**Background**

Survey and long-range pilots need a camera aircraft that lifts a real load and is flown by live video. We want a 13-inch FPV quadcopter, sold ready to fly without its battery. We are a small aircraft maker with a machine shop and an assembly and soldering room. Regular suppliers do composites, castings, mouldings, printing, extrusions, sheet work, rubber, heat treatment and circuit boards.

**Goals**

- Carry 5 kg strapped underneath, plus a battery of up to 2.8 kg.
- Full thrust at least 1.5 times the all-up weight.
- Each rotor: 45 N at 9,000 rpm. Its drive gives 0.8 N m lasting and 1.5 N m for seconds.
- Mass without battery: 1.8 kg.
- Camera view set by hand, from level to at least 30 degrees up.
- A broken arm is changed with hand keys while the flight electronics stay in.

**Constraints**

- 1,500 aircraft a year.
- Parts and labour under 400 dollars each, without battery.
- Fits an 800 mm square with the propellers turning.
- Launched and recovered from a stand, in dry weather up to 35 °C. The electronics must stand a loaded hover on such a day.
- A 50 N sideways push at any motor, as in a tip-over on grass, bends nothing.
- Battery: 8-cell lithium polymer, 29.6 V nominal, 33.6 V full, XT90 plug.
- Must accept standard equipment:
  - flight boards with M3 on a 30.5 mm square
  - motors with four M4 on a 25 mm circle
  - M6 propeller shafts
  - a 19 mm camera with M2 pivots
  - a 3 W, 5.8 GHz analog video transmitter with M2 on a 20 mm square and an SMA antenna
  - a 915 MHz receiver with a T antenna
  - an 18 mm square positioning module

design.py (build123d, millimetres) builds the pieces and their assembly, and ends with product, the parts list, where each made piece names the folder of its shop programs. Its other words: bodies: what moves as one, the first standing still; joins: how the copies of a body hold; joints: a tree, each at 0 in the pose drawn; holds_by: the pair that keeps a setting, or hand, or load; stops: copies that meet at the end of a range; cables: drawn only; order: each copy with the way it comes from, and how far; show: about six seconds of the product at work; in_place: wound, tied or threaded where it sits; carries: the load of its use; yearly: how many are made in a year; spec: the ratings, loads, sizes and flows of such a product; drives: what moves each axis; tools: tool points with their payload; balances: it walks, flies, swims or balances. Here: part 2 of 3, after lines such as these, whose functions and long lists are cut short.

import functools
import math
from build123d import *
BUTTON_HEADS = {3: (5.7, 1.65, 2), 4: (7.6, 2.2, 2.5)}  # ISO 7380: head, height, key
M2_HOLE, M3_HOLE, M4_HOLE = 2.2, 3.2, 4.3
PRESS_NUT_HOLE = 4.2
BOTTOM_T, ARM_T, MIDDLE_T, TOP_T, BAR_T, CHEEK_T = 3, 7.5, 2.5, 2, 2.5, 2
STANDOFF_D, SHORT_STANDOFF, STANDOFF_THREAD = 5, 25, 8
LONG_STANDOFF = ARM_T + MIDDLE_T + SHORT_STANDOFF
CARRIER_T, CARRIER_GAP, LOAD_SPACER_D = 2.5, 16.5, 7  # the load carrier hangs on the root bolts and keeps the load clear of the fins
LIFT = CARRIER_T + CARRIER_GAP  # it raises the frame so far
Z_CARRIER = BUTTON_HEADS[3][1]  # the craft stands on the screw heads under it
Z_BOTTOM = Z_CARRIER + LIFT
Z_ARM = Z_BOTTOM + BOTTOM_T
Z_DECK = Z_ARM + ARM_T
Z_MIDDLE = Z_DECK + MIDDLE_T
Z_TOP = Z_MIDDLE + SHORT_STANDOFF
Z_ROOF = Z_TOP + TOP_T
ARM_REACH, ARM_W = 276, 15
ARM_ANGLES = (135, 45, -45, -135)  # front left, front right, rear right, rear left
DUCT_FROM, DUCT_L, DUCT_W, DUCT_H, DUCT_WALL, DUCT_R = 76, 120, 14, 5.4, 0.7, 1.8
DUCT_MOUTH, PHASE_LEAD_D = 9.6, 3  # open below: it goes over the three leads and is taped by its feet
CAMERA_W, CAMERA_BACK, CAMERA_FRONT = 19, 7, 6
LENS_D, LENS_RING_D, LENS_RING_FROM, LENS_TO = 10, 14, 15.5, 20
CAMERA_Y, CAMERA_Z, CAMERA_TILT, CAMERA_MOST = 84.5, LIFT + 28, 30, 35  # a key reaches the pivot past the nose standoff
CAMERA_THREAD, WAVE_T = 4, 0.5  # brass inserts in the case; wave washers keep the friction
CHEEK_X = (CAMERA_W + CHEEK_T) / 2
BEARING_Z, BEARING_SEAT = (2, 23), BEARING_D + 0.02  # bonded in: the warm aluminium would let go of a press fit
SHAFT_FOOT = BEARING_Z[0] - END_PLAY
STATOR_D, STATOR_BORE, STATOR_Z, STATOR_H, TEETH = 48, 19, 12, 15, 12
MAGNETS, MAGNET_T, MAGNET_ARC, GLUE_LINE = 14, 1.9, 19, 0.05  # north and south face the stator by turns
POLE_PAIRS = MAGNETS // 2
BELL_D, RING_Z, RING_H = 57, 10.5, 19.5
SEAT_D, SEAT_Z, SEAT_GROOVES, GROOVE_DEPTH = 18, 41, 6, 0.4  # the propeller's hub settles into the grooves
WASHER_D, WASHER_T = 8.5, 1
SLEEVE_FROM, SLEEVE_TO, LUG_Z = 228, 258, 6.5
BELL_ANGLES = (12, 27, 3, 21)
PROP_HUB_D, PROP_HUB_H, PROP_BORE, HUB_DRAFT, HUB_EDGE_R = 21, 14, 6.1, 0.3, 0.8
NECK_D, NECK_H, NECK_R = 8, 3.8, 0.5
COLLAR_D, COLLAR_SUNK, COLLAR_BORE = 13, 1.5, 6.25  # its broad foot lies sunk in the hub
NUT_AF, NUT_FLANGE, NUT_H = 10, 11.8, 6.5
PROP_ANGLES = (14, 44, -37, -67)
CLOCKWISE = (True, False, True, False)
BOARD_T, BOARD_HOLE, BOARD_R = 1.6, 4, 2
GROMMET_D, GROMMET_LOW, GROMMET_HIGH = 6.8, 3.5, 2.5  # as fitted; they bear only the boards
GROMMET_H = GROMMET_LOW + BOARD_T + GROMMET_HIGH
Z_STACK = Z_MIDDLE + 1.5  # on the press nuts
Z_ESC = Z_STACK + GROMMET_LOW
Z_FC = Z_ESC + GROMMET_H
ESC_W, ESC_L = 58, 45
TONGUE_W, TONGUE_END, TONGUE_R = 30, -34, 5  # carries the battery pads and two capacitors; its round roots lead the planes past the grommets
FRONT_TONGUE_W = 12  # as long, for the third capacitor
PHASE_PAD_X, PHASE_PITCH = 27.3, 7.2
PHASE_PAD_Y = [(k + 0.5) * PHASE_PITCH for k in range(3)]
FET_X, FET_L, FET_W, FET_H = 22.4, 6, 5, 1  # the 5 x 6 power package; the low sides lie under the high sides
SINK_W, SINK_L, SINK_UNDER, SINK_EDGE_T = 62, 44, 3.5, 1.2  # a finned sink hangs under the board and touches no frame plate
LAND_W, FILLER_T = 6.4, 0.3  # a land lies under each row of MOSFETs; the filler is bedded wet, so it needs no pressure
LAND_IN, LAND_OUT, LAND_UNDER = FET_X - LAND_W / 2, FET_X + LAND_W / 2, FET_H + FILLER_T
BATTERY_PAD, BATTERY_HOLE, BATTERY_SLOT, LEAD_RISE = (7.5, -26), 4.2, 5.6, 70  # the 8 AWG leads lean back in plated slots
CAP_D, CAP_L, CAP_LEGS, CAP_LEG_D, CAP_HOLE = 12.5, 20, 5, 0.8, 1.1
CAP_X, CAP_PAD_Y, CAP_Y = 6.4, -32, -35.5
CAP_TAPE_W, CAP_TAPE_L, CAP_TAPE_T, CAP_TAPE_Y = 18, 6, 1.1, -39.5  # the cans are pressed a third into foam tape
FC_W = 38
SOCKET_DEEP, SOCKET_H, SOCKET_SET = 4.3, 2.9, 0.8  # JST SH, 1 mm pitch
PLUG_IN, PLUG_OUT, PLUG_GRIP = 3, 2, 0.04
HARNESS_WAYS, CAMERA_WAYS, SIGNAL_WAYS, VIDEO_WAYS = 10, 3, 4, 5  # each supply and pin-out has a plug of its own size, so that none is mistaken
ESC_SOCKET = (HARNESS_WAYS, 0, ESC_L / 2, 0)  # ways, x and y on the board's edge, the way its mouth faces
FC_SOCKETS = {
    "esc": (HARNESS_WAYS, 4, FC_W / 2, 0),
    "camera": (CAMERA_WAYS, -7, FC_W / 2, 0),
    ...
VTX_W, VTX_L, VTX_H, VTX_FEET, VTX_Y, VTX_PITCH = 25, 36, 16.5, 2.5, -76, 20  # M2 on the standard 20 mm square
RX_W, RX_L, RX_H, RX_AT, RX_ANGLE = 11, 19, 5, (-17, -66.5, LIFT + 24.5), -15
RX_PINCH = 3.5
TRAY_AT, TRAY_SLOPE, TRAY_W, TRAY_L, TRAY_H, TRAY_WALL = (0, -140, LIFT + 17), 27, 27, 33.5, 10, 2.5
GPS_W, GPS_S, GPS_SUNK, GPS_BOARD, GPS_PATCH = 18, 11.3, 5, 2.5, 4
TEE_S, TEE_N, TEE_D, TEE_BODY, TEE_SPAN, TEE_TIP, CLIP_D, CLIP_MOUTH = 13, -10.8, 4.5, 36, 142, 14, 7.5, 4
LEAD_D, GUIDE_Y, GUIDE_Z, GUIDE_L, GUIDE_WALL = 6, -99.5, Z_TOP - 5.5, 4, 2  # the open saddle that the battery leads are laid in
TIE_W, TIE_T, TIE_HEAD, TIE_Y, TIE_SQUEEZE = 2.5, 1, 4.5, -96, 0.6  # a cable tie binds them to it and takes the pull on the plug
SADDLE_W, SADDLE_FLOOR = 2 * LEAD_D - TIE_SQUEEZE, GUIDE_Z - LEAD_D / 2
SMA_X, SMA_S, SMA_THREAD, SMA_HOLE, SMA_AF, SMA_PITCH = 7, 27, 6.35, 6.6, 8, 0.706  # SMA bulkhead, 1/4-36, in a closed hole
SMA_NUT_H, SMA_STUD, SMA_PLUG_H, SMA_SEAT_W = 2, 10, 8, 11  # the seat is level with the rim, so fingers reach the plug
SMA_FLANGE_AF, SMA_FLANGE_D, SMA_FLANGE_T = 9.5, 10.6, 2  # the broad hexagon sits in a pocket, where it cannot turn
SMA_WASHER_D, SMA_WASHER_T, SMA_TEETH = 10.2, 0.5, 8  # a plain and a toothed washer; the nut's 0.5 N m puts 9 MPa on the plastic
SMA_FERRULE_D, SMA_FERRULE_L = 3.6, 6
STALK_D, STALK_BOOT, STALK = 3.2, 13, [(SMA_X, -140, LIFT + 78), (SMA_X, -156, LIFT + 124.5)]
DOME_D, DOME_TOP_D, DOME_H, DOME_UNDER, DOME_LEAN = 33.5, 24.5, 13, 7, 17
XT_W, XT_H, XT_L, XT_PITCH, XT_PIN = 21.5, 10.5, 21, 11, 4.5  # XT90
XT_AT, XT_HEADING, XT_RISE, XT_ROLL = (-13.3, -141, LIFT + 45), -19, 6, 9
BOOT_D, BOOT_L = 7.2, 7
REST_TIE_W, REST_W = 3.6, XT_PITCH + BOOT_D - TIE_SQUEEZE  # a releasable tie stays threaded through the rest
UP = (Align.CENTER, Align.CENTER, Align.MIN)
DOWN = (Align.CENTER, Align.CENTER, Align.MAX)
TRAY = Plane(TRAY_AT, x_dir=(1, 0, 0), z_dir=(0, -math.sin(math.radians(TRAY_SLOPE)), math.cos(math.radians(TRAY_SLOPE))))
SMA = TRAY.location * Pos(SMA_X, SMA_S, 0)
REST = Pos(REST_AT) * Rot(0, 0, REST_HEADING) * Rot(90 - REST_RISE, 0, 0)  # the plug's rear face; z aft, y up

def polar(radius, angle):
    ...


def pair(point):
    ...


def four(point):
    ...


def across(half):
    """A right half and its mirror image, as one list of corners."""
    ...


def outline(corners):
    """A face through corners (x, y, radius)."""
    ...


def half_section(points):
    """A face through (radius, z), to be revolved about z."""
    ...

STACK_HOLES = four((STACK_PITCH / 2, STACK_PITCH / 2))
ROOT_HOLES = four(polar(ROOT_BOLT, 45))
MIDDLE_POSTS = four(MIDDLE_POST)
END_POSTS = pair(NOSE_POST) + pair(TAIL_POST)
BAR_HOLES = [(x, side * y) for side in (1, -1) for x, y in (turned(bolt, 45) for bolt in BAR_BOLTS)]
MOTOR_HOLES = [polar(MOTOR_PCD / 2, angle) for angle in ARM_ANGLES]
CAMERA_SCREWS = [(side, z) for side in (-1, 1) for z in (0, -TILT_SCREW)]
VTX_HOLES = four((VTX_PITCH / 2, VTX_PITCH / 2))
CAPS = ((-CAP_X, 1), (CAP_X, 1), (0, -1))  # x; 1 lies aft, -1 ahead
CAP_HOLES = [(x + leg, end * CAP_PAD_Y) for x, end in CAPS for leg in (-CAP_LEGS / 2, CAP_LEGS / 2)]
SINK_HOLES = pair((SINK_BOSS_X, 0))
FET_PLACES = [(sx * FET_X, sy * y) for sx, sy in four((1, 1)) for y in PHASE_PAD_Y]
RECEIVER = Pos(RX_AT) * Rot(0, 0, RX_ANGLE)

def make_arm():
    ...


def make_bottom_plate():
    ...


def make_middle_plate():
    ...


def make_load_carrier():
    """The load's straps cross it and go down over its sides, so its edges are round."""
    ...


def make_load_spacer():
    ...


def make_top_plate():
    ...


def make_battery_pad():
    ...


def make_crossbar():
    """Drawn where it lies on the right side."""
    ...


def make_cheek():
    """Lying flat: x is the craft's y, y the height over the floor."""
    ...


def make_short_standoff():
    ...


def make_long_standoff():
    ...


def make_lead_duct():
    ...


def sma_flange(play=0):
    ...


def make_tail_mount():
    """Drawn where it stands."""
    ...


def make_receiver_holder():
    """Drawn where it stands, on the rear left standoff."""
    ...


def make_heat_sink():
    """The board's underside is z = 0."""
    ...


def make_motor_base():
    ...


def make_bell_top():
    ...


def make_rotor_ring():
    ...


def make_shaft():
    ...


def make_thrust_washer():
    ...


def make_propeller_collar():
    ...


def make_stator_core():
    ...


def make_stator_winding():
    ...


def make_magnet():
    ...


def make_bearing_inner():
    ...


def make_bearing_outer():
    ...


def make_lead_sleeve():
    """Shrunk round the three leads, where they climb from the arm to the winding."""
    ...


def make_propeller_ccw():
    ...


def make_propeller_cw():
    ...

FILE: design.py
# ================================================================ boards
def make_speed_controller():
    half = [(FRONT_TONGUE_W / 2, -TONGUE_END, 1), (FRONT_TONGUE_W / 2, ESC_L / 2, BOARD_R), (ESC_W / 2, ESC_L / 2, BOARD_R),
            (ESC_W / 2, -ESC_L / 2, BOARD_R), (TONGUE_W / 2, -ESC_L / 2, TONGUE_R), (TONGUE_W / 2, TONGUE_END, 1)]
    with BuildPart() as board:
        with BuildSketch():
            add(outline(across(half)))
            with Locations(*STACK_HOLES):
                Circle(BOARD_HOLE / 2, mode=Mode.SUBTRACT)
            with Locations(*pair(BATTERY_PAD)):
                SlotOverall(BATTERY_SLOT, BATTERY_HOLE, rotation=90, mode=Mode.SUBTRACT)
            with Locations(*CAP_HOLES):
                Circle(CAP_HOLE / 2, mode=Mode.SUBTRACT)
            with Locations(*SINK_HOLES):
                Circle(M2_HOLE / 2, mode=Mode.SUBTRACT)
        extrude(amount=BOARD_T)
    return board.part


def make_flight_controller():
    with BuildPart() as board:
        with BuildSketch():
            RectangleRounded(FC_W, FC_W, BOARD_R)
            with Locations(*STACK_HOLES):
                Circle(BOARD_HOLE / 2, mode=Mode.SUBTRACT)
        extrude(amount=BOARD_T)
    return board.part


# ================================================================ bought parts
def make_grommet():
    waist, top = GROMMET_LOW + BOARD_T, GROMMET_H
    r, neck = GROMMET_D / 2, BOARD_HOLE / 2
    with BuildPart() as grommet:
        section = [(1.5, 0), (r - 0.4, 0), (r, 0.4), (r, GROMMET_LOW), (neck, GROMMET_LOW), (neck, waist), (r, waist), (r, top - 0.4), (r - 0.4, top), (1.5, top)]
        revolve(half_section(section), Axis.Z)
    return grommet.part


def socket(ways):
    """Its mouth lies on y = 0, faces +y and is set off centre, which keys the plug."""
    with BuildPart() as body:
        Box(ways + 2, SOCKET_DEEP, SOCKET_H, align=(Align.CENTER, Align.MAX, Align.MIN))
        with Locations((0, 0, 0.7)):
            Box(ways + 0.8, PLUG_IN, 1.7, align=(Align.CENTER, Align.MAX, Align.MIN), mode=Mode.SUBTRACT)
    return body.part


def plug(ways):
    with BuildPart() as body:
        with Locations((0, 0, 0.7)):
            Box(ways + 0.8 + PLUG_GRIP, PLUG_IN, 1.7, align=(Align.CENTER, Align.MAX, Align.MIN))
        with Locations((0, 0, 0.2)):
            Box(ways + 1.8, PLUG_OUT, SOCKET_H - 0.2, align=(Align.CENTER, Align.MIN, Align.MIN))
    return body.part


def make_capacitor():
    """Lying along -y, with its legs on z = 0 and bent down through the board."""
    reach = CAP_PAD_Y - CAP_Y
    with BuildPart() as can:
        with Locations((0, -CAP_L / 2, CAP_LEG_D / 2)):
            Cylinder(CAP_D / 2, CAP_L, rotation=(90, 0, 0))
        fillet(can.edges().filter_by(GeomType.CIRCLE), 0.8)
        with Locations(*pair((CAP_LEGS / 2, 0))):
            Box(CAP_LEG_D, reach + CAP_HOLE / 2, CAP_LEG_D, align=(Align.CENTER, Align.MIN, Align.MIN))
        with Locations(*pair((CAP_LEGS / 2, reach))):
            Cylinder(CAP_LEG_D / 2 - 0.05, BOARD_T + 1, align=DOWN)
    return can.part


def make_capacitor_tape():
    with BuildPart() as tape:
        Box(CAP_TAPE_W, CAP_TAPE_L, CAP_TAPE_T, align=UP)
    return tape.part


def make_mosfet():
    with BuildPart() as package:
        Box(FET_L, FET_W, FET_H, align=UP)
    return package.part


def make_gap_filler():
    """As cured: over and between one row of MOSFETs, and up to the board's copper."""
    with BuildPart() as filler:
        Box(LAND_W, SINK_L, LAND_UNDER, align=DOWN)
        with GridLocations(0, PHASE_PITCH, 1, 2 * len(PHASE_PAD_Y)):
            Box(FET_L, FET_W, FET_H, align=DOWN, mode=Mode.SUBTRACT)
    return filler.part


def tie_loop(width, inner_w, high, low, head_x):
    """Closed round two leads side by side, which reach up to z = high, and round their support, down to z = low."""
    with BuildPart() as tie:
        with BuildSketch(Plane.XZ):
            add(outline(across([(inner_w / 2 + TIE_T, high + TIE_T, LEAD_D / 2 + TIE_T), (inner_w / 2 + TIE_T, low - TIE_T, TIE_T)])))
            add(outline(across([(inner_w / 2, high, LEAD_D / 2), (inner_w / 2, low, 0.05)])), mode=Mode.SUBTRACT)
        extrude(amount=width / 2, both=True)
        with Locations((head_x, 0, low - TIE_T / 2)):
            Box(TIE_HEAD, TIE_HEAD, TIE_HEAD - TIE_T, align=DOWN)
    return tie.part


def make_cable_tie():
    """Drawn tight round both battery leads and the saddle's tongue, whose top is z = 0."""
    return tie_loop(TIE_W, SADDLE_W, LEAD_D - TIE_SQUEEZE / 2, -GUIDE_WALL, -SADDLE_W / 4)


def make_plug_tie():
    """Closed round the empty rest as it is round the plug's boots, whose axes lie at z = 0."""
    return tie_loop(REST_TIE_W, REST_W, (BOOT_D - TIE_SQUEEZE) / 2, -XT_H / 2, TIE_HEAD / 2 - REST_W / 2 - TIE_T / 2)


def make_camera():
    """It looks along +y; its pivots lie on the x axis."""
    with BuildPart() as camera:
        with BuildSketch(Plane.XZ.offset(CAMERA_BACK)):
            RectangleRounded(CAMERA_W, CAMERA_W, 2)
        extrude(amount=-CAMERA_BACK - CAMERA_FRONT)
        barrel = [(0, CAMERA_FRONT), (7, CAMERA_FRONT), (7, 10), (6, 10), (6, 12), (LENS_D / 2, 12), (LENS_D / 2, LENS_RING_FROM), (LENS_RING_D / 2, LENS_RING_FROM),
                  (LENS_RING_D / 2, LENS_TO), (LENS_D / 2, LENS_TO), (LENS_D / 2, LENS_TO - 1.5), (0, LENS_TO - 1.5)]
        with BuildSketch():
            Polygon(*barrel, align=None)
        revolve(axis=Axis.Y)
        with Locations(*[(side * CAMERA_W / 2, 0, z) for side, z in CAMERA_SCREWS]):
            Cylinder(1, 2 * CAMERA_THREAD, rotation=(0, 90, 0), mode=Mode.SUBTRACT)
    return camera.part


def make_camera_glass():
    with BuildPart() as glass:
        with BuildSketch():
            with BuildLine():
                Polyline((0, 1.8), (0, 0), (LENS_D / 2, 0), (LENS_D / 2, 0.6))
                RadiusArc((LENS_D / 2, 0.6), (0, 1.8), -11)
            make_face()
        revolve(axis=Axis.Y)
    return glass.part


def make_video_transmitter():
    with BuildPart() as vtx:
        with BuildSketch(Plane.XY.offset(VTX_FEET)):
            RectangleRounded(VTX_W, VTX_L, 2)
        extrude(amount=VTX_H - VTX_FEET)
        with Locations(*VTX_HOLES):
            Cylinder(2.2, VTX_FEET, align=UP)
            Cylinder(1, 5, align=UP, mode=Mode.SUBTRACT)
        with Locations((0, 0, VTX_H)):  # cooling fins
            with GridLocations(3, 0, 5, 1):
                Box(1.8, VTX_L, 6, align=DOWN, mode=Mode.SUBTRACT)
    return vtx.part


def make_receiver():
    with BuildPart() as receiver:
        Box(RX_W, RX_L, RX_H, align=UP)
        fillet(receiver.edges().filter_by(Axis.Y), 1.2)
        with BuildSketch(Plane.YZ):  # the shrunk sleeve is pinched over both ends
            for end in (-1, 1):
                Polygon((end * (RX_L / 2 - RX_PINCH), RX_H), (end * RX_L / 2, RX_H), (end * RX_L / 2, 0.65 * RX_H), align=None)
        extrude(amount=RX_W / 2, both=True, mode=Mode.SUBTRACT)
    return receiver.part


def make_gps_board():
    with BuildPart() as board:
        Box(GPS_W, GPS_W, GPS_BOARD, align=UP)
    return board.part


def make_gps_patch():
    with BuildPart() as patch:
        with BuildSketch():
            RectangleRounded(GPS_W, GPS_W, 2.5)
        extrude(amount=GPS_PATCH)
        with Locations((0, 1.5, GPS_PATCH)):  # feed pin
            Cylinder(1, 0.3, align=UP)
    return patch.part


def make_t_antenna():
    """Along z, about its middle."""
    end, tip = TEE_SPAN / 2, TEE_SPAN / 2 - TEE_TIP
    half = [(TEE_D / 2, TEE_BODY / 2 - 1.5), (0.9, TEE_BODY / 2 + 1), (0.9, tip - 1), (1.5, tip), (1.5, end - 0.6), (0.9, end), (0, end)]
    with BuildPart() as antenna:
        revolve(half_section([(r, -z) for r, z in reversed(half)] + half), Axis.Z)
    return antenna.part


def hexagon(flats):
    with BuildSketch() as face:
        RegularPolygon(flats / 2, 6, major_radius=False, rotation=30)
    return face.sketch


def make_sma_jack():
    """Its flange bears on z = 0."""
    with BuildPart() as jack:
        extrude(sma_flange(), -SMA_FLANGE_T)
        Cylinder(SMA_THREAD / 2, SMA_STUD, align=UP)
        Cylinder(SMA_FERRULE_D / 2, SMA_FERRULE_L, align=DOWN)
    return jack.part


def make_sma_nut():
    with BuildPart() as nut:
        extrude(hexagon(SMA_AF), SMA_NUT_H)
        Cylinder(SMA_THREAD / 2, SMA_NUT_H, align=UP, mode=Mode.SUBTRACT)
    return nut.part


def sma_washer(teeth=0):
    """The lock washer's teeth are drawn pressed flat"""
    with BuildPart() as washer:
        with BuildSketch():
            Circle(SMA_WASHER_D / 2)
            Circle(SMA_HOLE / 2, mode=Mode.SUBTRACT)
            if teeth:
                with PolarLocations(SMA_HOLE / 2, teeth):
                    Rectangle(1.4, 1.2, mode=Mode.SUBTRACT)
        extrude(amount=SMA_WASHER_T)
    return washer.part


SMA_GRIP = SMA_STUD - TRAY_WALL - 2 * SMA_WASHER_T - SMA_NUT_H - 0.5
SMA_PLUG = SMA * Pos(0, 0, SMA_STUD - TRAY_WALL - SMA_GRIP)


def make_antenna_plug():
    with BuildPart() as nut:
        extrude(hexagon(SMA_AF), SMA_PLUG_H)
        Cylinder(SMA_THREAD / 2, SMA_GRIP, align=UP, mode=Mode.SUBTRACT)
    return nut.part


def make_video_antenna():
    """Drawn where it stands; the stalk is bent by hand."""
    foot = Plane(SMA_PLUG * Pos(0, 0, SMA_PLUG_H))
    head = Plane(Pos(STALK[-1]) * Rot(DOME_LEAN, 0, 0))
    dome = [(0, 0, 0), (3, 0, 0), (4, 3, 1), (DOME_D / 2, DOME_UNDER - 1.5, 1.5), (DOME_D / 2, DOME_UNDER + 2, 6), (DOME_TOP_D / 2, DOME_UNDER + DOME_H, 3), (0, DOME_UNDER + DOME_H, 0)]
    with BuildPart() as antenna:
        with Locations(foot):
            Cylinder(2.4, STALK_BOOT, align=UP)
        with BuildLine():
            Spline(foot.origin + foot.z_dir * STALK_BOOT, *STALK, tangents=(foot.z_dir, head.z_dir))
        with BuildSketch(foot.offset(STALK_BOOT)):
            Circle(STALK_D / 2)
        sweep()
        with BuildSketch(Plane(head.origin, x_dir=head.x_dir, z_dir=-head.y_dir)):
            add(outline(dome))
        revolve(axis=Axis(head.origin, head.z_dir))
    return antenna.part


def xt_section(inset):
    """One short side is bevelled, so that it plugs in one way only."""
    w, h, bevel = XT_W / 2 - inset, XT_H / 2 - inset, 3 - inset / 2
    return outline([(w, -h, 0.4), (w, h, 0.4), (bevel - w, h, 0.4), (-w, h - bevel, 0.4), (-w, bevel - h, 0.4), (bevel - w, -h, 0.4)])


def make_battery_plug():
    """Its mouth faces +z."""
    with BuildPart() as housing:
        extrude(xt_section(0), XT_L, dir=(0, 0, 1))
        with BuildSketch(Plane.XY.offset(XT_L)):
            add(xt_section(1))
        extrude(amount=-12, mode=Mode.SUBTRACT)
        with Locations(*pair((XT_PITCH / 2, 0))):
            Cylinder(XT_PIN / 2, XT_L, align=UP, mode=Mode.SUBTRACT)
        with Locations((0, XT_H / 2, 3), (0, -XT_H / 2, 3)):  # finger grips
            Box(13, 0.8, 2.5, mode=Mode.SUBTRACT)
    return housing.part


def make_battery_pin():
    with BuildPart() as pin:
        with Locations((0, 0, -5)):
            Cylinder(XT_PIN / 2, XT_L + 3.5, align=UP)
        fillet(pin.edges().sort_by(Axis.Z)[-1], 0.8)
        with Locations((0, 0, XT_L)):  # slit crosswise, to spring
            Cylinder(0.9, 9, align=DOWN, mode=Mode.SUBTRACT)
            Box(0.5, XT_PIN, 9, align=DOWN, mode=Mode.SUBTRACT)
            Box(XT_PIN, 0.5, 9, align=DOWN, mode=Mode.SUBTRACT)
    return pin.part


def make_plug_boot():
    with BuildPart() as boot:
        Cylinder(BOOT_D / 2, BOOT_L, align=DOWN)
        Cylinder(3.05, BOOT_L, align=DOWN, mode=Mode.SUBTRACT)
    return boot.part


def button_screw(d, length):
    head, height, key = BUTTON_HEADS[d]
    with BuildPart() as screw:
        with BuildSketch(Plane.XZ):
            with BuildLine():
                Polyline((0.2 * head, height), (0, height), (0, -length), (0.38 * d, -length), (d / 2, 0.12 * d - length), (d / 2, 0), (head / 2, 0), (head / 2, 0.15 * height))
                RadiusArc((head / 2, 0.15 * height), (0.2 * head, height), -0.55 * head)
            make_face()
        revolve(axis=Axis.Z)
        with BuildSketch(Plane.XY.offset(height)):
            RegularPolygon(key / 2, 6, major_radius=False)
        extrude(amount=-0.65 * height, mode=Mode.SUBTRACT)
    return screw.part


def make_camera_screw():
    with BuildPart() as screw:
        Cylinder(1.9, 2, align=UP)
        Cylinder(1, 6, align=DOWN)
        with BuildSketch(Plane.XY.offset(2)):
            RegularPolygon(0.75, 6, major_radius=False)
        extrude(amount=-1.1, mode=Mode.SUBTRACT)
    return screw.part


def make_wave_washer():
    with BuildPart() as washer:
        Cylinder(2.5, WAVE_T, align=UP)
        Cylinder(M2_HOLE / 2, WAVE_T, align=UP, mode=Mode.SUBTRACT)
    return washer.part


def pan_screw(length):
    """M2, with a cross recess."""
    with BuildPart() as screw:
        Cylinder(2, 1.6, align=UP)
        fillet(screw.edges().sort_by(Axis.Z)[-1], 0.8)
        Cylinder(1, length, align=DOWN)
        with Locations((0, 0, 1.6)):
            Box(2.1, 0.5, 1, align=DOWN, mode=Mode.SUBTRACT)
            Box(0.5, 2.1, 1, align=DOWN, mode=Mode.SUBTRACT)
    return screw.part


def make_press_nut():
    with BuildPart() as nut:
        Cylinder(3.15, 1.5, align=UP)
        Cylinder(PRESS_NUT_HOLE / 2, 0.9, align=DOWN)
        Cylinder(1.5, 4, mode=Mode.SUBTRACT)
    return nut.part


def make_stack_nut():
    with BuildPart() as nut:
        extrude(hexagon(5.5), 2.4)
        Cylinder(2.6, 4, align=UP)
        fillet(nut.edges().sort_by(Axis.Z)[-1], 0.4)
        Cylinder(1.5, 4, align=UP, mode=Mode.SUBTRACT)
    return nut.part


def make_propeller_nut():
    with BuildPart() as nut:
        extrude(hexagon(NUT_AF), 4.6)
        crown = NUT_AF / 2 - 0.2
        section = [(0, 0), (NUT_FLANGE / 2, 0), (NUT_FLANGE / 2, 0.8), (crown, 1.8), (crown, NUT_H - 0.8), (crown - 0.8, NUT_H), (0, NUT_H)]
        revolve(half_section(section), Axis.Z)
        Cylinder(3, NUT_H, align=UP, mode=Mode.SUBTRACT)
    return nut.part


# ================================================================ places
FLIP = Rot(180, 0, 0)
ARMS = [Pos(0, 0, Z_DECK) * Rot(0, 0, angle) for angle in ARM_ANGLES]  # on each arm's top face
MOTORS = [arm * Pos(ARM_REACH, 0, 0) for arm in ARMS]
AXES = [Pos(motor.position) for motor in MOTORS]
BELLS = [axis * Rot(0, 0, angle) for axis, angle in zip(AXES, BELL_ANGLES)]

POLES = [Rot(0, 0, k * 360 / MAGNETS - MAGNET_ARC / 2) * Pos(0, 0, STATOR_Z) for k in range(MAGNETS)]
PROPS = [axis * Pos(0, 0, SEAT_Z) * Rot(0, 0, angle) for axis, angle in zip(AXES, PROP_ANGLES)]
BARS = [Pos(0, 0, Z_DECK), Pos(0, 0, Z_DECK) * Rot(0, 0, 180)]
CAMERA = Pos(0, CAMERA_Y, CAMERA_Z) * Rot(CAMERA_TILT, 0, 0)
CHEEK_SEATS = [CAMERA * Pos(side * (CAMERA_W / 2 + CHEEK_T), 0, z) * Rot(0, side * 90, 0) for side, z in CAMERA_SCREWS]
GPS = TRAY.location * Pos(0, GPS_S, -GPS_SUNK)
TEE = TRAY.location * Pos(0, TEE_S, TEE_N)
XT = Pos(XT_AT) * Rot(0, 0, XT_HEADING) * Rot(90 - XT_RISE, 0, 0) * Rot(0, 0, XT_ROLL)
XT_POLES = [XT * Pos(x, 0, 0) for x, _ in pair((XT_PITCH / 2, 0))]  # minus, plus


def socket_place(entry, level):
    _, x, y, facing = entry
    return Pos(x, y, level + BOARD_T) * Rot(0, 0, facing) * Pos(0, -SOCKET_SET, 0)


SOCKETS = {name: socket_place(entry, Z_FC) for name, entry in FC_SOCKETS.items()}
WIDE_SOCKETS = [socket_place(ESC_SOCKET, Z_ESC), SOCKETS["esc"]]
SMALL_SOCKETS = [SOCKETS[name] for name in ("receiver", "gps")]

if __name__ == "__main__":
    arm, crossbar, cheek, duct = make_arm(), make_crossbar(), make_cheek(), make_lead_duct()
    short_standoff, long_standoff, load_spacer = make_short_standoff(), make_long_standoff(), make_load_spacer()
    base, core, winding, sleeve = make_motor_base(), make_stator_core(), make_stator_winding(), make_lead_sleeve()
    bell, ring, magnet, shaft, washer = make_bell_top(), make_rotor_ring(), make_magnet(), make_shaft(), make_thrust_washer()
    inner, outer, collar, prop_nut = make_bearing_inner(), make_bearing_outer(), make_propeller_collar(), make_propeller_nut()
    cw, ccw = make_propeller_cw(), make_propeller_ccw()
    press_nut, stack_nut, grommet, pin, boot = make_press_nut(), make_stack_nut(), make_grommet(), make_battery_pin(), make_plug_boot()
    m3 = {length: button_screw(3, length) for length in (8, 12, 20, 35)}
    m4, camera_screw, wave_washer, vtx_screw = button_screw(4, 14), make_camera_screw(), make_wave_washer(), pan_screw(6)
    wide_socket, wide_plug, small_socket, small_plug = socket(HARNESS_WAYS), plug(HARNESS_WAYS), socket(SIGNAL_WAYS), plug(SIGNAL_WAYS)
    capacitor, tape, mosfet, filler, sink_screw = make_capacitor(), make_capacitor_tape(), make_mosfet(), make_gap_filler(), pan_screw(5)
    assembly = Compound(children=[
        Pos(0, 0, Z_BOTTOM) * make_bottom_plate(),  # Bottom plate-1
        *[place * (FLIP if flipped else Pos(0, 0, -ARM_T)) * arm for place, flipped in zip(ARMS, (True, False, True, False))],  # Arm
        Pos(0, 0, Z_DECK) * make_middle_plate(),  # Middle plate-1
        Pos(0, 0, Z_TOP) * make_top_plate(),  # Top plate-1
        Pos(0, 0, Z_ROOF) * make_battery_pad(),  # Battery pad-1
        Pos(0, 0, Z_CARRIER) * make_load_carrier(),  # Load carrier-1
        *[place * crossbar for place in BARS],  # Crossbar
        *[Plane.YZ.offset(x - CHEEK_T / 2).location * cheek for x in (-CHEEK_X, CHEEK_X)],  # Camera cheek
        *[Pos(x, y, Z_MIDDLE) * short_standoff for x, y in MIDDLE_POSTS],  # Short standoff
        *[Pos(x, y, Z_ARM) * long_standoff for x, y in END_POSTS],  # Long standoff
        *[Pos(x, y, Z_CARRIER + CARRIER_T) * load_spacer for x, y in ROOT_HOLES],  # Load spacer
        *[place * Pos(DUCT_FROM, 0, 0) * duct for place in ARMS],  # Lead duct
        make_tail_mount(),  # Tail mount-1
        Pos(0, TIE_Y, SADDLE_FLOOR) * make_cable_tie(),  # Cable tie-1
        REST * Pos(0, 0, -BOOT_L / 2) * Rot(-90, 0, 0) * make_plug_tie(),  # Plug tie-1
        make_receiver_holder(),  # Receiver holder-1
        *[Pos(x, y, Z_MIDDLE) * press_nut for x, y in STACK_HOLES + ROOT_HOLES],  # Press nut
        *[place * Pos(x, y, BAR_T) * press_nut for place in BARS for x, y in BAR_HOLES],  # Press nut
        *[Pos(x, y, Z_BOTTOM) * FLIP * m3[35] for x, y in STACK_HOLES],  # Stack bolt
        *[Pos(x, y, Z_CARRIER) * FLIP * m3[35] for x, y in ROOT_HOLES],  # Root bolt
        *[Pos(x, y, Z_BOTTOM) * FLIP * m3[20] for x, y in MIDDLE_POSTS],  # Standoff bolt
        *[place * Pos(x, y, -ARM_T) * FLIP * m3[12] for place in BARS for x, y in BAR_HOLES],  # Crossbar bolt
        *[Pos(x, y, Z_BOTTOM) * FLIP * m3[8] for x, y in END_POSTS],  # Plate screw
        *[Pos(x, y, Z_ROOF) * m3[8] for x, y in MIDDLE_POSTS + END_POSTS],  # Plate screw
        *[place * base for place in MOTORS],  # Motor base
        *[place * Pos(x, y, -ARM_T) * FLIP * m4 for place in MOTORS for x, y in MOTOR_HOLES],  # Motor screw
        *[place * Pos(0, 0, STATOR_Z) * core for place in MOTORS],  # Stator core
        *[place * Pos(0, 0, STATOR_Z) * winding for place in MOTORS],  # Stator winding
        *[place * Pos(SLEEVE_FROM, 0, DUCT_H / 2) * sleeve for place in ARMS],  # Lead sleeve
        *[place * Pos(0, 0, z) * outer for place in AXES for z in BEARING_Z],  # Bearing outer ring
        *[place * Pos(0, 0, z) * inner for place in AXES for z in BEARING_Z],  # Bearing inner ring
        *[place * shaft for place in BELLS],  # Motor shaft
        *[place * bell for place in BELLS],  # Bell top
        *[place * Pos(0, 0, RING_Z) * ring for place in BELLS],  # Rotor ring
        *[place * pole * magnet for place in BELLS for pole in POLES[0::2]],  # Rotor magnet north
        *[place * pole * magnet for place in BELLS for pole in POLES[1::2]],  # Rotor magnet south
        *[place * Pos(0, 0, SHAFT_FOOT - WASHER_T) * washer for place in BELLS],  # Thrust washer
        *[place * Pos(0, 0, SHAFT_FOOT - WASHER_T) * FLIP * m3[8] for place in BELLS],  # Shaft screw
        *[place * cw for place, clockwise in zip(PROPS, CLOCKWISE) if clockwise],  # Propeller CW
        *[place * ccw for place, clockwise in zip(PROPS, CLOCKWISE) if not clockwise],  # Propeller CCW
        *[place * Pos(0, 0, PROP_HUB_H - COLLAR_SUNK) * collar for place in PROPS],  # Propeller collar
        *[place * Pos(0, 0, PROP_HUB_H + NECK_H) * prop_nut for place in PROPS],  # Propeller nut
        Pos(0, 0, Z_ESC) * make_speed_controller(),  # Speed controller board-1
        Pos(0, 0, Z_FC) * make_flight_controller(),  # Flight controller board-1
        *[Pos(x, y, z - GROMMET_LOW) * grommet for z in (Z_ESC, Z_FC) for x, y in STACK_HOLES],  # Grommet
        *[Pos(x, y, Z_STACK + 2 * GROMMET_H) * stack_nut for x, y in STACK_HOLES],  # Stack nut
        *[Pos(x, y, z) * mosfet for z in (Z_ESC + BOARD_T, Z_ESC - FET_H) for x, y in FET_PLACES],  # Power MOSFET
        Pos(0, 0, Z_ESC) * make_heat_sink(),  # Heat sink-1
        *[Pos(x, 0, Z_ESC) * filler for x in (-FET_X, FET_X)],  # Gap filler
        *[Pos(x, y, Z_ESC + BOARD_T) * sink_screw for x, y in SINK_HOLES],  # Sink screw
        *[Pos(x, end * CAP_Y, Z_ESC + BOARD_T) * Rot(0, 0, 90 - 90 * end) * capacitor for x, end in CAPS],  # Capacitor
        *[Pos(0, end * CAP_TAPE_Y, Z_MIDDLE) * tape for end in (1, -1)],  # Capacitor tape
        *[place * wide_socket for place in WIDE_SOCKETS],  # Harness socket
        *[place * wide_plug for place in WIDE_SOCKETS],  # Harness plug
        *[place * small_socket for place in SMALL_SOCKETS],  # Signal socket
        *[place * small_plug for place in SMALL_SOCKETS],  # Signal plug
        SOCKETS["camera"] * socket(CAMERA_WAYS),  # Camera socket-1
        SOCKETS["camera"] * plug(CAMERA_WAYS),  # Camera plug-1
        SOCKETS["video"] * socket(VIDEO_WAYS),  # Video socket-1
        SOCKETS["video"] * plug(VIDEO_WAYS),  # Video plug-1
        CAMERA * make_camera(),  # Camera-1
        CAMERA * Pos(0, LENS_TO - 1.5, 0) * make_camera_glass(),  # Camera glass-1
        *[place * wave_washer for place in CHEEK_SEATS],  # Wave washer
        *[place * Pos(0, 0, WAVE_T) * camera_screw for place in CHEEK_SEATS],  # Camera screw
        Pos(0, VTX_Y, Z_ARM) * make_video_transmitter(),  # Video transmitter-1
        *[Pos(x, y + VTX_Y, Z_BOTTOM) * FLIP * vtx_screw for x, y in VTX_HOLES],  # Transmitter screw
        RECEIVER * make_receiver(),  # Receiver-1
        GPS * make_gps_board(),  # GPS module-1
        GPS * Pos(0, 0, GPS_BOARD) * make_gps_patch(),  # GPS patch-1
        TEE * Rot(0, 90, 0) * make_t_antenna(),  # T antenna-1
        SMA * Pos(0, 0, -TRAY_WALL) * make_sma_jack(),  # SMA jack-1
        SMA * sma_washer(),  # SMA washer-1
        SMA * Pos(0, 0, SMA_WASHER_T) * sma_washer(SMA_TEETH),  # SMA lock washer-1
        SMA * Pos(0, 0, 2 * SMA_WASHER_T) * make_sma_nut(),  # SMA nut-1
        SMA_PLUG * make_antenna_plug(),  # Antenna plug-1
        make_video_antenna(),  # Video antenna-1
        XT * make_battery_plug(),  # Battery plug-1
        *[place * pin for place in XT_POLES],  # Battery pin
        *[place * boot for place in XT_POLES],  # Plug boot
    ])


# ================================================================ wiring
RED = "#e0301e plastic"


def point(place, *local):
    return tuple((place * Pos(*local)).position)


def way(place, *local):
    return tuple(Vector(point(place, *local)) - place.position)


def cable(d, finish, stations):
    """stations: (point, direction), with the body's name in front where it isn't the frame."""
    return {"d": d, "finish": finish, "through": [[s[0] if len(s) == 3 else "frame", list(s[-2]), list(Vector(s[-1]).normalized())] for s in stations]}


def phase_lead(n, k):
    """Lead k of motor n, from the winding to its pad; lead 0 lies on the crossbar's side."""
    arm, (sx, sy) = ARMS[n], four((1, 1))[n]
    v, low, flat = sx * sy * (k - 1) * 3.1, DUCT_H / 2, PHASE_LEAD_D / 2 + 0.1
    inward, climb = way(arm, -1, 0, 0), way(arm, SLEEVE_FROM - SLEEVE_TO, 0, low - LUG_Z)
    pad_z = Z_ESC + BOARD_T + 1.5
    bow = (47.5 - 2.4 * k, 24 + 2.6 * k) if sy > 0 else (52.5 - 3.2 * k, 23 + 2.6 * k)
    return cable(PHASE_LEAD_D, "black rubber", [
        (point(arm, SLEEVE_TO + 1, v, LUG_Z), climb), (point(arm, SLEEVE_FROM, v, low), climb),
        (point(arm, DUCT_FROM + DUCT_L + 4, v, flat), inward), (point(arm, DUCT_FROM, v, flat), inward),
        ((sx * bow[0], sy * bow[1], Z_MIDDLE + 5), (-0.45 * sx, -sy, 0.15)),
        ((sx * PHASE_PAD_X, sy * PHASE_PAD_Y[k], pad_z), (-sx, -0.25 * sy, 0)),
    ])


def battery_lead(side, finish, bay):
    """From its slot, over the capacitors and through the saddle; behind that it swings left, past the video antenna."""
    pole, (x, y) = XT_POLES[side > 0], BATTERY_PAD
    back, up = polar(1, LEAD_RISE)
    return cable(LEAD_D, finish, [
        ((side * x, y, Z_ESC + BOARD_T), (0, -back, up)), ((side * x, -46, Z_TOP - 4.4), (0, -1, 0)),
        ((bay, -72, Z_TOP - 4.5), (0, -1, 0)), *[((side * LEAD_D / 2, y, GUIDE_Z), (0, -1, 0)) for y in (TIE_Y + TIE_W, GUIDE_Y - GUIDE_L)],
        ((side * LEAD_D / 2 - 2.3, -112, LIFT + 35.8), (-0.4, -1, 0.3)), ((side * 3.5 - 5, -121.5, LIFT + 38 + side), (0.2 * side - 0.6, -1, 0.55)),
        (point(pole, 0, 0, -BOOT_L), way(pole, 0, 0, 1)), (point(pole, 0, 0, -5), way(pole, 0, 0, 1)),
    ])


def from_plug(place, x=0):
    return point(place, x, PLUG_OUT, SOCKET_H / 2), way(place, 0, 1, 0)


def signal_leads():
    leads = []
    for x, finish in ((-0.7, RED), (0.7, "white plastic")):
        harness_end = from_plug(SOCKETS["esc"], 3 * x)
        leads += [
            cable(1.3, finish, [from_plug(WIDE_SOCKETS[0], 3 * x), ((2 + 3 * x, 32, Z_FC - 1), (0.3, 0, 1)), (harness_end[0], (0, -1, 0))]),
            cable(1.2, finish, [from_plug(SOCKETS["camera"], x), ((-9 + x, 45, LIFT + 24), (0, 1, -0.3)), ((-7.5 + x, 62, LIFT + 18), (0.3, 1, 0)), ("camera", point(CAMERA, x - 2, -CAMERA_BACK, -3), way(CAMERA, 0, 1, 0))]),
            cable(1.2, finish, [from_plug(SOCKETS["receiver"], x), ((-12.2, -32, LIFT + 30.5 + x), (0, -1, 0)), ((-12.2, -48, LIFT + 30 + x), (0, -1, -0.15)), (point(RECEIVER, 1.5 - x, RX_L / 2, RX_H / 2), way(RECEIVER, 0, -1, 0))]),
            cable(1.2, finish, [from_plug(SOCKETS["video"], x), *[((12.2, y, LIFT + 30.5 + x), (0, -1, 0)) for y in (-32, -50)], ((10.5 - x, -66, Z_ARM + VTX_H), (0, -0.5, -1))]),
            cable(1.2, finish, [
                from_plug(SOCKETS["gps"], x), ((-x, -38, LIFT + 29.5), (0, -1, 0)), ((-x, -56, LIFT + 28.5), (0, -1, -0.1)), ((1.5 - x, -80, LIFT + 26), (0, -1, 0)), ((1.5 - x, -97, LIFT + 26.5), (-0.1, -1, 0.05)),
                *[(point(GPS, -GPS_W / 4 - x, GPS_W / 2 + ahead, 1.2), way(GPS, 0, -1, 0)) for ahead in (4, 0)],
            ]),
        ]
    return leads


# Supply rails
#   battery, 8 cells, 29.6 V (33.6 V full): XT90 plug, 8 AWG leads, slots of the speed controller
#     70 A in a hover with full payload, 85 A at the rated torque (4 x 30 A at a duty of 0.7), 230 A for seconds at the peak
#     across it three polymer capacitors of 1000 uF, which share the 27.5 A of ripple at the rated torque, 9 A each, and 36 ceramics of 10 uF, most of them beside the bridges
#     motors 1 to 4: one six-MOSFET bridge and three 16 AWG leads each, 30 A lasting, 60 A for seconds; position by back-EMF, no brake or encoder
#       the bridges (1.4 mOhm a switch when hot) lose 6 W in that hover and 10 W at the rated torque; the whole board 13 and 19 W,
#       which leave by its faces and its own finned sink into the air, about 2.8 K/W in flight: 71 and 88 C on a day of 35 C; each processor reads the current and its own heat
#     gate drivers 12 V 0.1 A and processors 3.3 V 0.1 A: two step-down regulators on the speed controller
#     flight controller: 2 A fuse, 10-way harness (battery and return on two 1 A contacts each, four throttle signals, current, telemetry), 0.7 A
#   12 V 2 A, from the flight controller: video transmitter, 1 A, with its video and control wires, on the only 5-way plug
#   5 V 2 A, from the flight controller: camera 0.2 A (video into the overlay chip), on the only 3-way plug
#   4.5 V 0.5 A, through one diode from 5 V and one from USB, so that neither feeds the other: receiver 0.1 A and GPS 0.05 A (a serial port each, on 4-way plugs of one pin-out)
#   3.3 V 0.3 A, from 4.5 V, on the flight controller: processor, gyro, barometer, log memory
# There is no stop button, and no main fuse, which would drop the craft: disarming or loss of the link stops the bridges, and the plug isolates.
# The craft stands without battery and straps, and its plug hangs free. For flight the plug is pressed down into the rest on the tail mount and tied there,
# 15 mm outside the discs and 12 under the blades; the pack's leads climb on the centre line, and their slack goes under the rear strap.
CABLES = [
    *[phase_lead(n, k) for n in range(4) for k in range(3)],
    battery_lead(1, RED, 0.5),
    battery_lead(-1, "black rubber", -6),
    *signal_leads(),
    cable(1.1, "#d9a08c plastic", [  # feed of the T antenna
        (point(RECEIVER, 0, -RX_L / 2, RX_H / 2), way(RECEIVER, 0, -1, 0)), ((-18, -84, LIFT + 16), (0.35, -0.6, -1)), ((-11, -96.5, LIFT + 7), (1, -0.25, 0)), ((-2, -104, LIFT + 7), (0, -1, 0)),
        ((-2, -116, LIFT + 5.5), (0, -1, 0)), (point(TEE, -2, 0, -TEE_D / 2), way(TEE, 0, 0, 1)),
    ]),
    cable(1.8, "#b87850 plastic", [  # pigtail of the video antenna
        ((2, VTX_Y - VTX_L / 2, Z_ARM + 6), (0, -1, 0)), ((4, -105, LIFT + 12), (0.35, -1, 0.55)), (point(SMA, 0, 0, -TRAY_WALL - SMA_FERRULE_L), way(SMA, 0, 0, 1)),
    ]),
]


# ================================================================ product
def copies(name, first, last=None):
    """copies("Arm", 4) is Arm-1 to Arm-4; copies("Arm", 3, 4) the last two."""
    return [f"{name}-{k}" for k in (range(1, first + 1) if last is None else range(first, last + 1))]


def share(name, n, each):
    """The copies that belong to unit n, counted from 1."""
    return copies(name, each * (n - 1) + 1, each * n)


def magnets(n, poles=("north", "south")):
    return [copy for pole in poles for copy in share(f"Rotor magnet {pole}", n, POLE_PAIRS)]


def thread(d, pitch, start, end, male=False):
    return {"male": male, "d": d, "pitch": pitch, "from": list(start), "to": list(end)}


def put(names, side=(0, 0, 1), travel=40):
    return {"put": [names] if isinstance(names, str) else names, "from": list(side), "travel": travel}


def motor_steps(n):
    outer, inner = share("Bearing outer ring", n, 2), share("Bearing inner ring", n, 2)
    return [
        {"group": f"rotor {n}", "steps": [
            {"put": [f"Bell top-{n}"]}, put(f"Motor shaft-{n}", BELOW), put(f"Rotor ring-{n}", BELOW),
            put(magnets(n, ["north"]), BELOW), put(magnets(n, ["south"]), BELOW),  # into every second notch, then into those between
        ]},
        {"group": f"motor {n}", "steps": [
            {"put": [f"Motor base-{n}"]}, put([outer[0], inner[0]], BELOW), put([outer[1], inner[1]]), put([f"Stator core-{n}", f"Stator winding-{n}", f"Lead sleeve-{n}"]),
            put(f"@rotor {n}"), put(f"Thrust washer-{n}", BELOW), put(f"Shaft screw-{n}", BELOW),
        ]},
        put(f"@motor {n}"), put(share("Motor screw", n, 4), BELOW),
    ]


BELOW = (0, 0, -1)
ROTORS = ["front left rotor", "front right rotor", "rear right rotor", "rear left rotor"]
PROP_COPIES = ["Propeller CW-1", "Propeller CCW-1", "Propeller CW-2", "Propeller CCW-2"]
NUMBERS = (1, 2, 3, 4)
BLUE, BLACK_ANODISED = "blue anodised", "black anodised"
PLATE = {"material": "aluminium 7075-T6", "finish": BLACK_ANODISED}
STATOR = "wound outrunner motor stator 4815, 12 slots, 360 KV, 33.6 V 60 A, with leads"
MAGNET = "arc magnet N52SH, 15 x 8.4 x 1.9, for a 52.6 mm rotor ring, magnetised radially"
CAMERA_UNIT = "micro FPV night camera 19 mm, 1200 TVL, 5 V 1 W"
GPS_UNIT = "GPS module 18 x 18 with ceramic patch, 5 V 0.25 W"
ANTENNA_UNIT = "5.8 GHz mushroom antenna with SMA plug"
XT_UNIT = "XT90 male battery plug, 90 A, with 8 AWG leads and shrunk boots"
LOCKED = [
    *zip(copies("Stack bolt", 4) + copies("Root bolt", 4) + copies("Crossbar bolt", 8), copies("Press nut", 16)),
    *zip(copies("Standoff bolt", 4) + copies("Plate screw", 12), (copies("Short standoff", 4) + copies("Long standoff", 4)) * 2),
    *[(screw, f"Motor base-{n}") for n in NUMBERS for screw in share("Motor screw", n, 4)],
    *zip(copies("Shaft screw", 4), copies("Motor shaft", 4)),
    *[(screw, "Video transmitter-1") for screw in copies("Transmitter screw", 4)],
    *[(screw, "Heat sink-1") for screw in copies("Sink screw", 2)],
    ("SMA nut-1", "SMA jack-1"),
]
ESC_PARTS = ["Harness socket-1", *copies("Capacitor", 3), *copies("Power MOSFET", 24)]
FC_PARTS = ["Harness socket-2", "Camera socket-1", "Video socket-1", *copies("Signal socket", 2)]
TRAY_UP = tuple(TRAY.z_dir)
TRAY_DOWN = tuple(-TRAY.z_dir)


def standoff_threads(length):
    return [thread(3, 0.5, (0, 0, 0), (0, 0, STANDOFF_THREAD)), thread(3, 0.5, (0, 0, length), (0, 0, length - STANDOFF_THREAD))]


def spin(turns, seconds):
    return {"move": {name: (-360 if clockwise else 360) * turns for name, clockwise in zip(ROTORS, CLOCKWISE)}, "seconds": seconds, "steady": True}


product = {
    "name": "13 inch crossbar FPV quadcopter",
    "yearly": 1500,
    "balances": True,
    "pieces": {
        "Bottom plate": {"folder": "bottom_plate", **PLATE},
        "Arm": {"folder": "arm", **PLATE},
        "Middle plate": {"folder": "middle_plate", **PLATE},
        "Top plate": {"folder": "top_plate", **PLATE},
        "Load carrier": {"folder": "load_carrier", **PLATE},
        "Crossbar": {"folder": "crossbar", **PLATE},
        "Camera cheek": {"folder": "camera_cheek", **PLATE},
        "Battery pad": {"folder": "battery_pad", "material": "rubber", "finish": "black rubber"},
        "Short standoff": {"folder": "short_standoff", "material": "aluminium 6061-T6", "finish": BLACK_ANODISED, "threads": standoff_threads(SHORT_STANDOFF)},
        "Long standoff": {"folder": "long_standoff", "material": "aluminium 6061-T6", "finish": BLACK_ANODISED, "threads": standoff_threads(LONG_STANDOFF)},
        "Load spacer": {"folder": "load_spacer", "material": "aluminium 6061-T6", "finish": BLACK_ANODISED},
        "Lead duct": {"folder": "lead_duct", "material": "PC", "finish": "#34373c plastic"},
        "Tail mount": {"folder": "tail_mount", "material": "PA12", "finish": "black plastic"},
        "Receiver holder": {"folder": "receiver_holder", "material": "PA12", "finish": "black plastic"},
        "Heat sink": {"folder": "heat_sink", "material": "aluminium 6063-T6", "finish": BLACK_ANODISED, "threads": [thread(2, 0.4, (x, y, 0), (x, y, -SINK_UNDER)) for x, y in SINK_HOLES]},
        "Motor base": {"folder": "motor_base", "material": "aluminium 6061-T6", "finish": BLUE},
        "Bell top": {"folder": "bell_top", "material": "aluminium 7075-T6", "finish": BLUE},
        "Rotor ring": {"folder": "rotor_ring", "material": "mild steel S235", "finish": "black paint"},
        "Motor shaft": {"folder": "motor_shaft", "material": "stainless steel 420", "finish": "stainless steel"},
        "Thrust washer": {"folder": "thrust_washer", "material": "brass C360", "finish": "brass"},
        "Propeller collar": {"folder": "propeller_collar", "material": "stainless steel 420", "finish": "stainless steel"},
        "Propeller CW": {"folder": "propeller_cw", "material": "PA6-GF30", "finish": "#303236 plastic"},
        "Propeller CCW": {"folder": "propeller_ccw", "material": "PA6-GF30", "finish": "#303236 plastic"},
        "Speed controller board": {"folder": "speed_controller", "material": "FR4", "finish": "black plastic"},
        "Flight controller board": {"folder": "flight_controller", "material": "FR4", "finish": "black plastic"},
        "Press nut": {"bought": "CLINCH M3"},  # a knurled broaching nut
        "Stack bolt": {"bought": "ISO7380 M3x35"},
        "Root bolt": {"bought": "ISO7380 M3x35"},
        "Standoff bolt": {"bought": "ISO7380 M3x20"},
        "Crossbar bolt": {"bought": "ISO7380 M3x12"},
        "Plate screw": {"bought": "ISO7380 M3x8", "finish": "stainless steel"},
        "Shaft screw": {"bought": "ISO7380 M3x8"},
        "Motor screw": {"bought": "ISO7380 M4x14"},
        "Camera screw": {"bought": "ISO4762 M2x6"},
        "Wave washer": {"bought": "DIN137 M2"},
        "Transmitter screw": {"bought": "ISO7045 M2x6"},
        "Sink screw": {"bought": "ISO7045 M2x5"},
        "Stack nut": {"bought": "ISO10511 M3", "finish": "blackened steel"},
        "Propeller nut": {"bought": "low flanged nylon-insert lock nut M6", "material": "steel", "finish": "blackened steel", "grams": 3, "threads": [thread(6, 1, (0, 0, 0), (0, 0, NUT_H))]},
        "Bearing outer ring": {"bought": "BEARING 696"},
        "Bearing inner ring": {"bought": "BEARING 696"},
        "Stator core": {"bought": STATOR, "material": "electrical steel", "finish": "#2f5a3c paint", "grams": 83},
        "Stator winding": {"bought": STATOR, "material": "copper", "finish": "#7a3418 paint", "grams": 52},
        "Lead sleeve": {"bought": STATOR, "material": "polyolefin", "finish": "black plastic", "grams": 1},
        "Rotor magnet north": {"bought": f"{MAGNET}, north pole on the hollow face, end marked red", "material": "neodymium", "finish": "nickel", "grams": 1.8},
        "Rotor magnet south": {"bought": f"{MAGNET}, south pole on the hollow face, unmarked", "material": "neodymium", "finish": "nickel", "grams": 1.8},
        "Grommet": {"bought": "silicone damping grommet M3 for a 4 mm board hole", "material": "silicone", "finish": "#f06a1e rubber", "grams": 0.2},
        "Capacitor": {"bought": "polymer electrolytic capacitor 1000 uF 50 V 105 C, 12.5 x 20, 12 mOhm, 10 A ripple at 85 C", "material": "aluminium", "finish": "black plastic", "grams": 4},
        "Power MOSFET": {"bought": "MOSFET ISC009N06LM5, 60 V, 0.9 mOhm, 5 x 6", "material": "epoxy", "finish": "#3a3c42 plastic", "grams": 0.1},
        "Gap filler": {"bought": "two-part thermal gap filler 6 W/mK, insulating, cures in place", "material": "silicone", "finish": "#303236 rubber", "grams": 0.6},
        "Cable tie": {"bought": "cable tie 2.5 x 100", "material": "PA6", "finish": "black plastic", "grams": 0.2},
        "Plug tie": {"bought": "releasable cable tie 3.6 x 140", "material": "PA6", "finish": "black plastic", "grams": 0.4},
        "Capacitor tape": {"bought": "double-sided foam tape 18 x 6 x 1.1", "material": "foam", "finish": "grey rubber", "grams": 0.1},
        "Harness socket": {"bought": "JST SH socket SM10B-SRSS-TB", "material": "PA6", "finish": "#e8e2d0 plastic", "grams": 0.2},
        "Harness plug": {"bought": "JST SH plug SHR-10V-S", "material": "PBT", "finish": "white plastic", "grams": 0.1},
        "Signal socket": {"bought": "JST SH socket SM04B-SRSS-TB", "material": "PA6", "finish": "#e8e2d0 plastic", "grams": 0.1},
        "Signal plug": {"bought": "JST SH plug SHR-04V-S", "material": "PBT", "finish": "white plastic", "grams": 0.1},
        "Camera socket": {"bought": "JST SH socket SM03B-SRSS-TB", "material": "PA6", "finish": "#e8e2d0 plastic", "grams": 0.1},
        "Camera plug": {"bought": "JST SH plug SHR-03V-S", "material": "PBT", "finish": "white plastic", "grams": 0.1},
        "Video socket": {"bought": "JST SH socket SM05B-SRSS-TB", "material": "PA6", "finish": "#e8e2d0 plastic", "grams": 0.1},
        "Video plug": {"bought": "JST SH plug SHR-05V-S", "material": "PBT", "finish": "white plastic", "grams": 0.1},
        "Camera": {"bought": CAMERA_UNIT, "material": "ABS", "finish": "black plastic", "grams": 8,
                   "threads": [thread(2, 0.4, (side * CAMERA_W / 2, 0, z), (side * (CAMERA_W / 2 - CAMERA_THREAD), 0, z)) for side, z in CAMERA_SCREWS]},
        "Camera glass": {"bought": CAMERA_UNIT, "material": "glass", "finish": "clear", "grams": 0.3},
        "Video transmitter": {"bought": "5.8 GHz analog video transmitter, 3 W output, 12 V 1 A, with heat sink", "material": "aluminium", "finish": BLACK_ANODISED, "grams": 24,
                              "threads": [thread(2, 0.4, (x, y, 0), (x, y, 5)) for x, y in VTX_HOLES]},
        "Receiver": {"bought": "915 MHz radio receiver in a clear sleeve, 5 V 0.5 W", "material": "FR4", "finish": "#b9bcc6 plastic", "grams": 1.5},
        "GPS module": {"bought": GPS_UNIT, "material": "FR4", "finish": "black plastic", "grams": 1.5},
        "GPS patch": {"bought": GPS_UNIT, "material": "ceramic", "finish": "#cfcbcd paint", "grams": 5},
        "T antenna": {"bought": "915 MHz T dipole antenna with coaxial feed", "material": "TPE", "finish": "black plastic", "grams": 3.5},
        "SMA jack": {"bought": "SMA bulkhead jack, 9.5 mm hexagon, with pigtail", "material": "brass", "finish": "gold", "grams": 3.8,
                     "threads": [thread(SMA_THREAD, SMA_PITCH, (0, 0, 0), (0, 0, SMA_STUD), male=True)]},
        "SMA washer": {"bought": "plain washer for SMA bulkheads, 6.6 x 10.2 x 0.5", "material": "brass", "finish": "gold", "grams": 0.2},
        "SMA lock washer": {"bought": "internal-tooth lock washer for SMA bulkheads, 6.6 x 10.2 x 0.5", "material": "phosphor bronze", "finish": "gold", "grams": 0.2},
        "SMA nut": {"bought": "SMA panel nut 1/4-36", "material": "brass", "finish": "gold", "grams": 0.4, "threads": [thread(SMA_THREAD, SMA_PITCH, (0, 0, 0), (0, 0, SMA_NUT_H))]},
        "Antenna plug": {"bought": ANTENNA_UNIT, "material": "brass", "finish": "black plastic", "grams": 2.5, "threads": [thread(SMA_THREAD, SMA_PITCH, (0, 0, 0), (0, 0, SMA_GRIP))]},
        "Video antenna": {"bought": ANTENNA_UNIT, "material": "ABS", "finish": "#303236 plastic", "grams": 11},
        "Battery plug": {"bought": XT_UNIT, "material": "PA6", "finish": "#f5b93a plastic", "grams": 3},
        "Battery pin": {"bought": XT_UNIT, "material": "brass", "finish": "gold", "grams": 2.5},
        "Plug boot": {"bought": XT_UNIT, "material": "polyolefin", "finish": "black plastic", "grams": 0.2},
    },
    "bodies": {
        "frame": ["Bottom plate-1"],
        **{name: [f"{piece}-{n}" for piece in ("Motor shaft", "Bell top", "Rotor ring", "Thrust washer", "Shaft screw", "Propeller collar", "Propeller nut")]
           + [PROP_COPIES[n - 1], *magnets(n), *share("Bearing inner ring", n, 2)] for n, name in zip(NUMBERS, ROTORS)},
        "camera": ["Camera-1", "Camera glass-1", *copies("Camera screw", 4), *copies("Wave washer", 4)],
    },

    "joins": [
        *[[nut, "Middle plate-1", "press"] for nut in copies("Press nut", 8)],
        *[[nut, f"Crossbar-{n}", "press"] for n in (1, 2) for nut in share("Press nut", n + 2, 4)],
        *[[f"Lead duct-{n}", f"Arm-{n}", "glue"] for n in NUMBERS],  # adhesive tape
        *[[f"Stator core-{n}", f"Motor base-{n}", "glue"] for n in NUMBERS],
        *[[ring, f"Motor base-{n}", "glue"] for n in NUMBERS for ring in share("Bearing outer ring", n, 2)],
        *[[f"{piece}-{n}", f"Bell top-{n}", "press"] for n in NUMBERS for piece in ("Motor shaft", "Rotor ring")],
        *[[screw, nut, "glue"] for screw, nut in LOCKED],  # medium thread lock, which a key undoes
        *[[magnet, f"Rotor ring-{n}", "glue"] for n in NUMBERS for magnet in magnets(n)],
        *[[grommet, board, "snap"] for n, board in ((1, "Speed controller board-1"), (2, "Flight controller board-1")) for grommet in share("Grommet", n, 4)],  # pulled through
        *[[part, "Speed controller board-1", "solder"] for part in ESC_PARTS],
        *[[part, "Flight controller board-1", "solder"] for part in FC_PARTS],
        *[[f"Harness plug-{n}", f"Harness socket-{n}", "press"] for n in (1, 2)],  # plugs hold by a friction catch and pull out by hand
        *[[f"Signal plug-{n}", f"Signal socket-{n}", "press"] for n in (1, 2)],
        ["Camera plug-1", "Camera socket-1", "press"],
        ["Video plug-1", "Video socket-1", "press"],
        ["Battery pad-1", "Top plate-1", "glue"],  # from here to the GPS module they stick by adhesive tape
        *[[tape, "Middle plate-1", "glue"] for tape in copies("Capacitor tape", 2)],
        ["Receiver-1", "Receiver holder-1", "glue"],
        ["GPS module-1", "Tail mount-1", "glue"],
        ["T antenna-1", "Tail mount-1", "snap"],
        *[[tie, "Tail mount-1", "tie"] for tie in ("Cable tie-1", "Plug tie-1")],
    ],
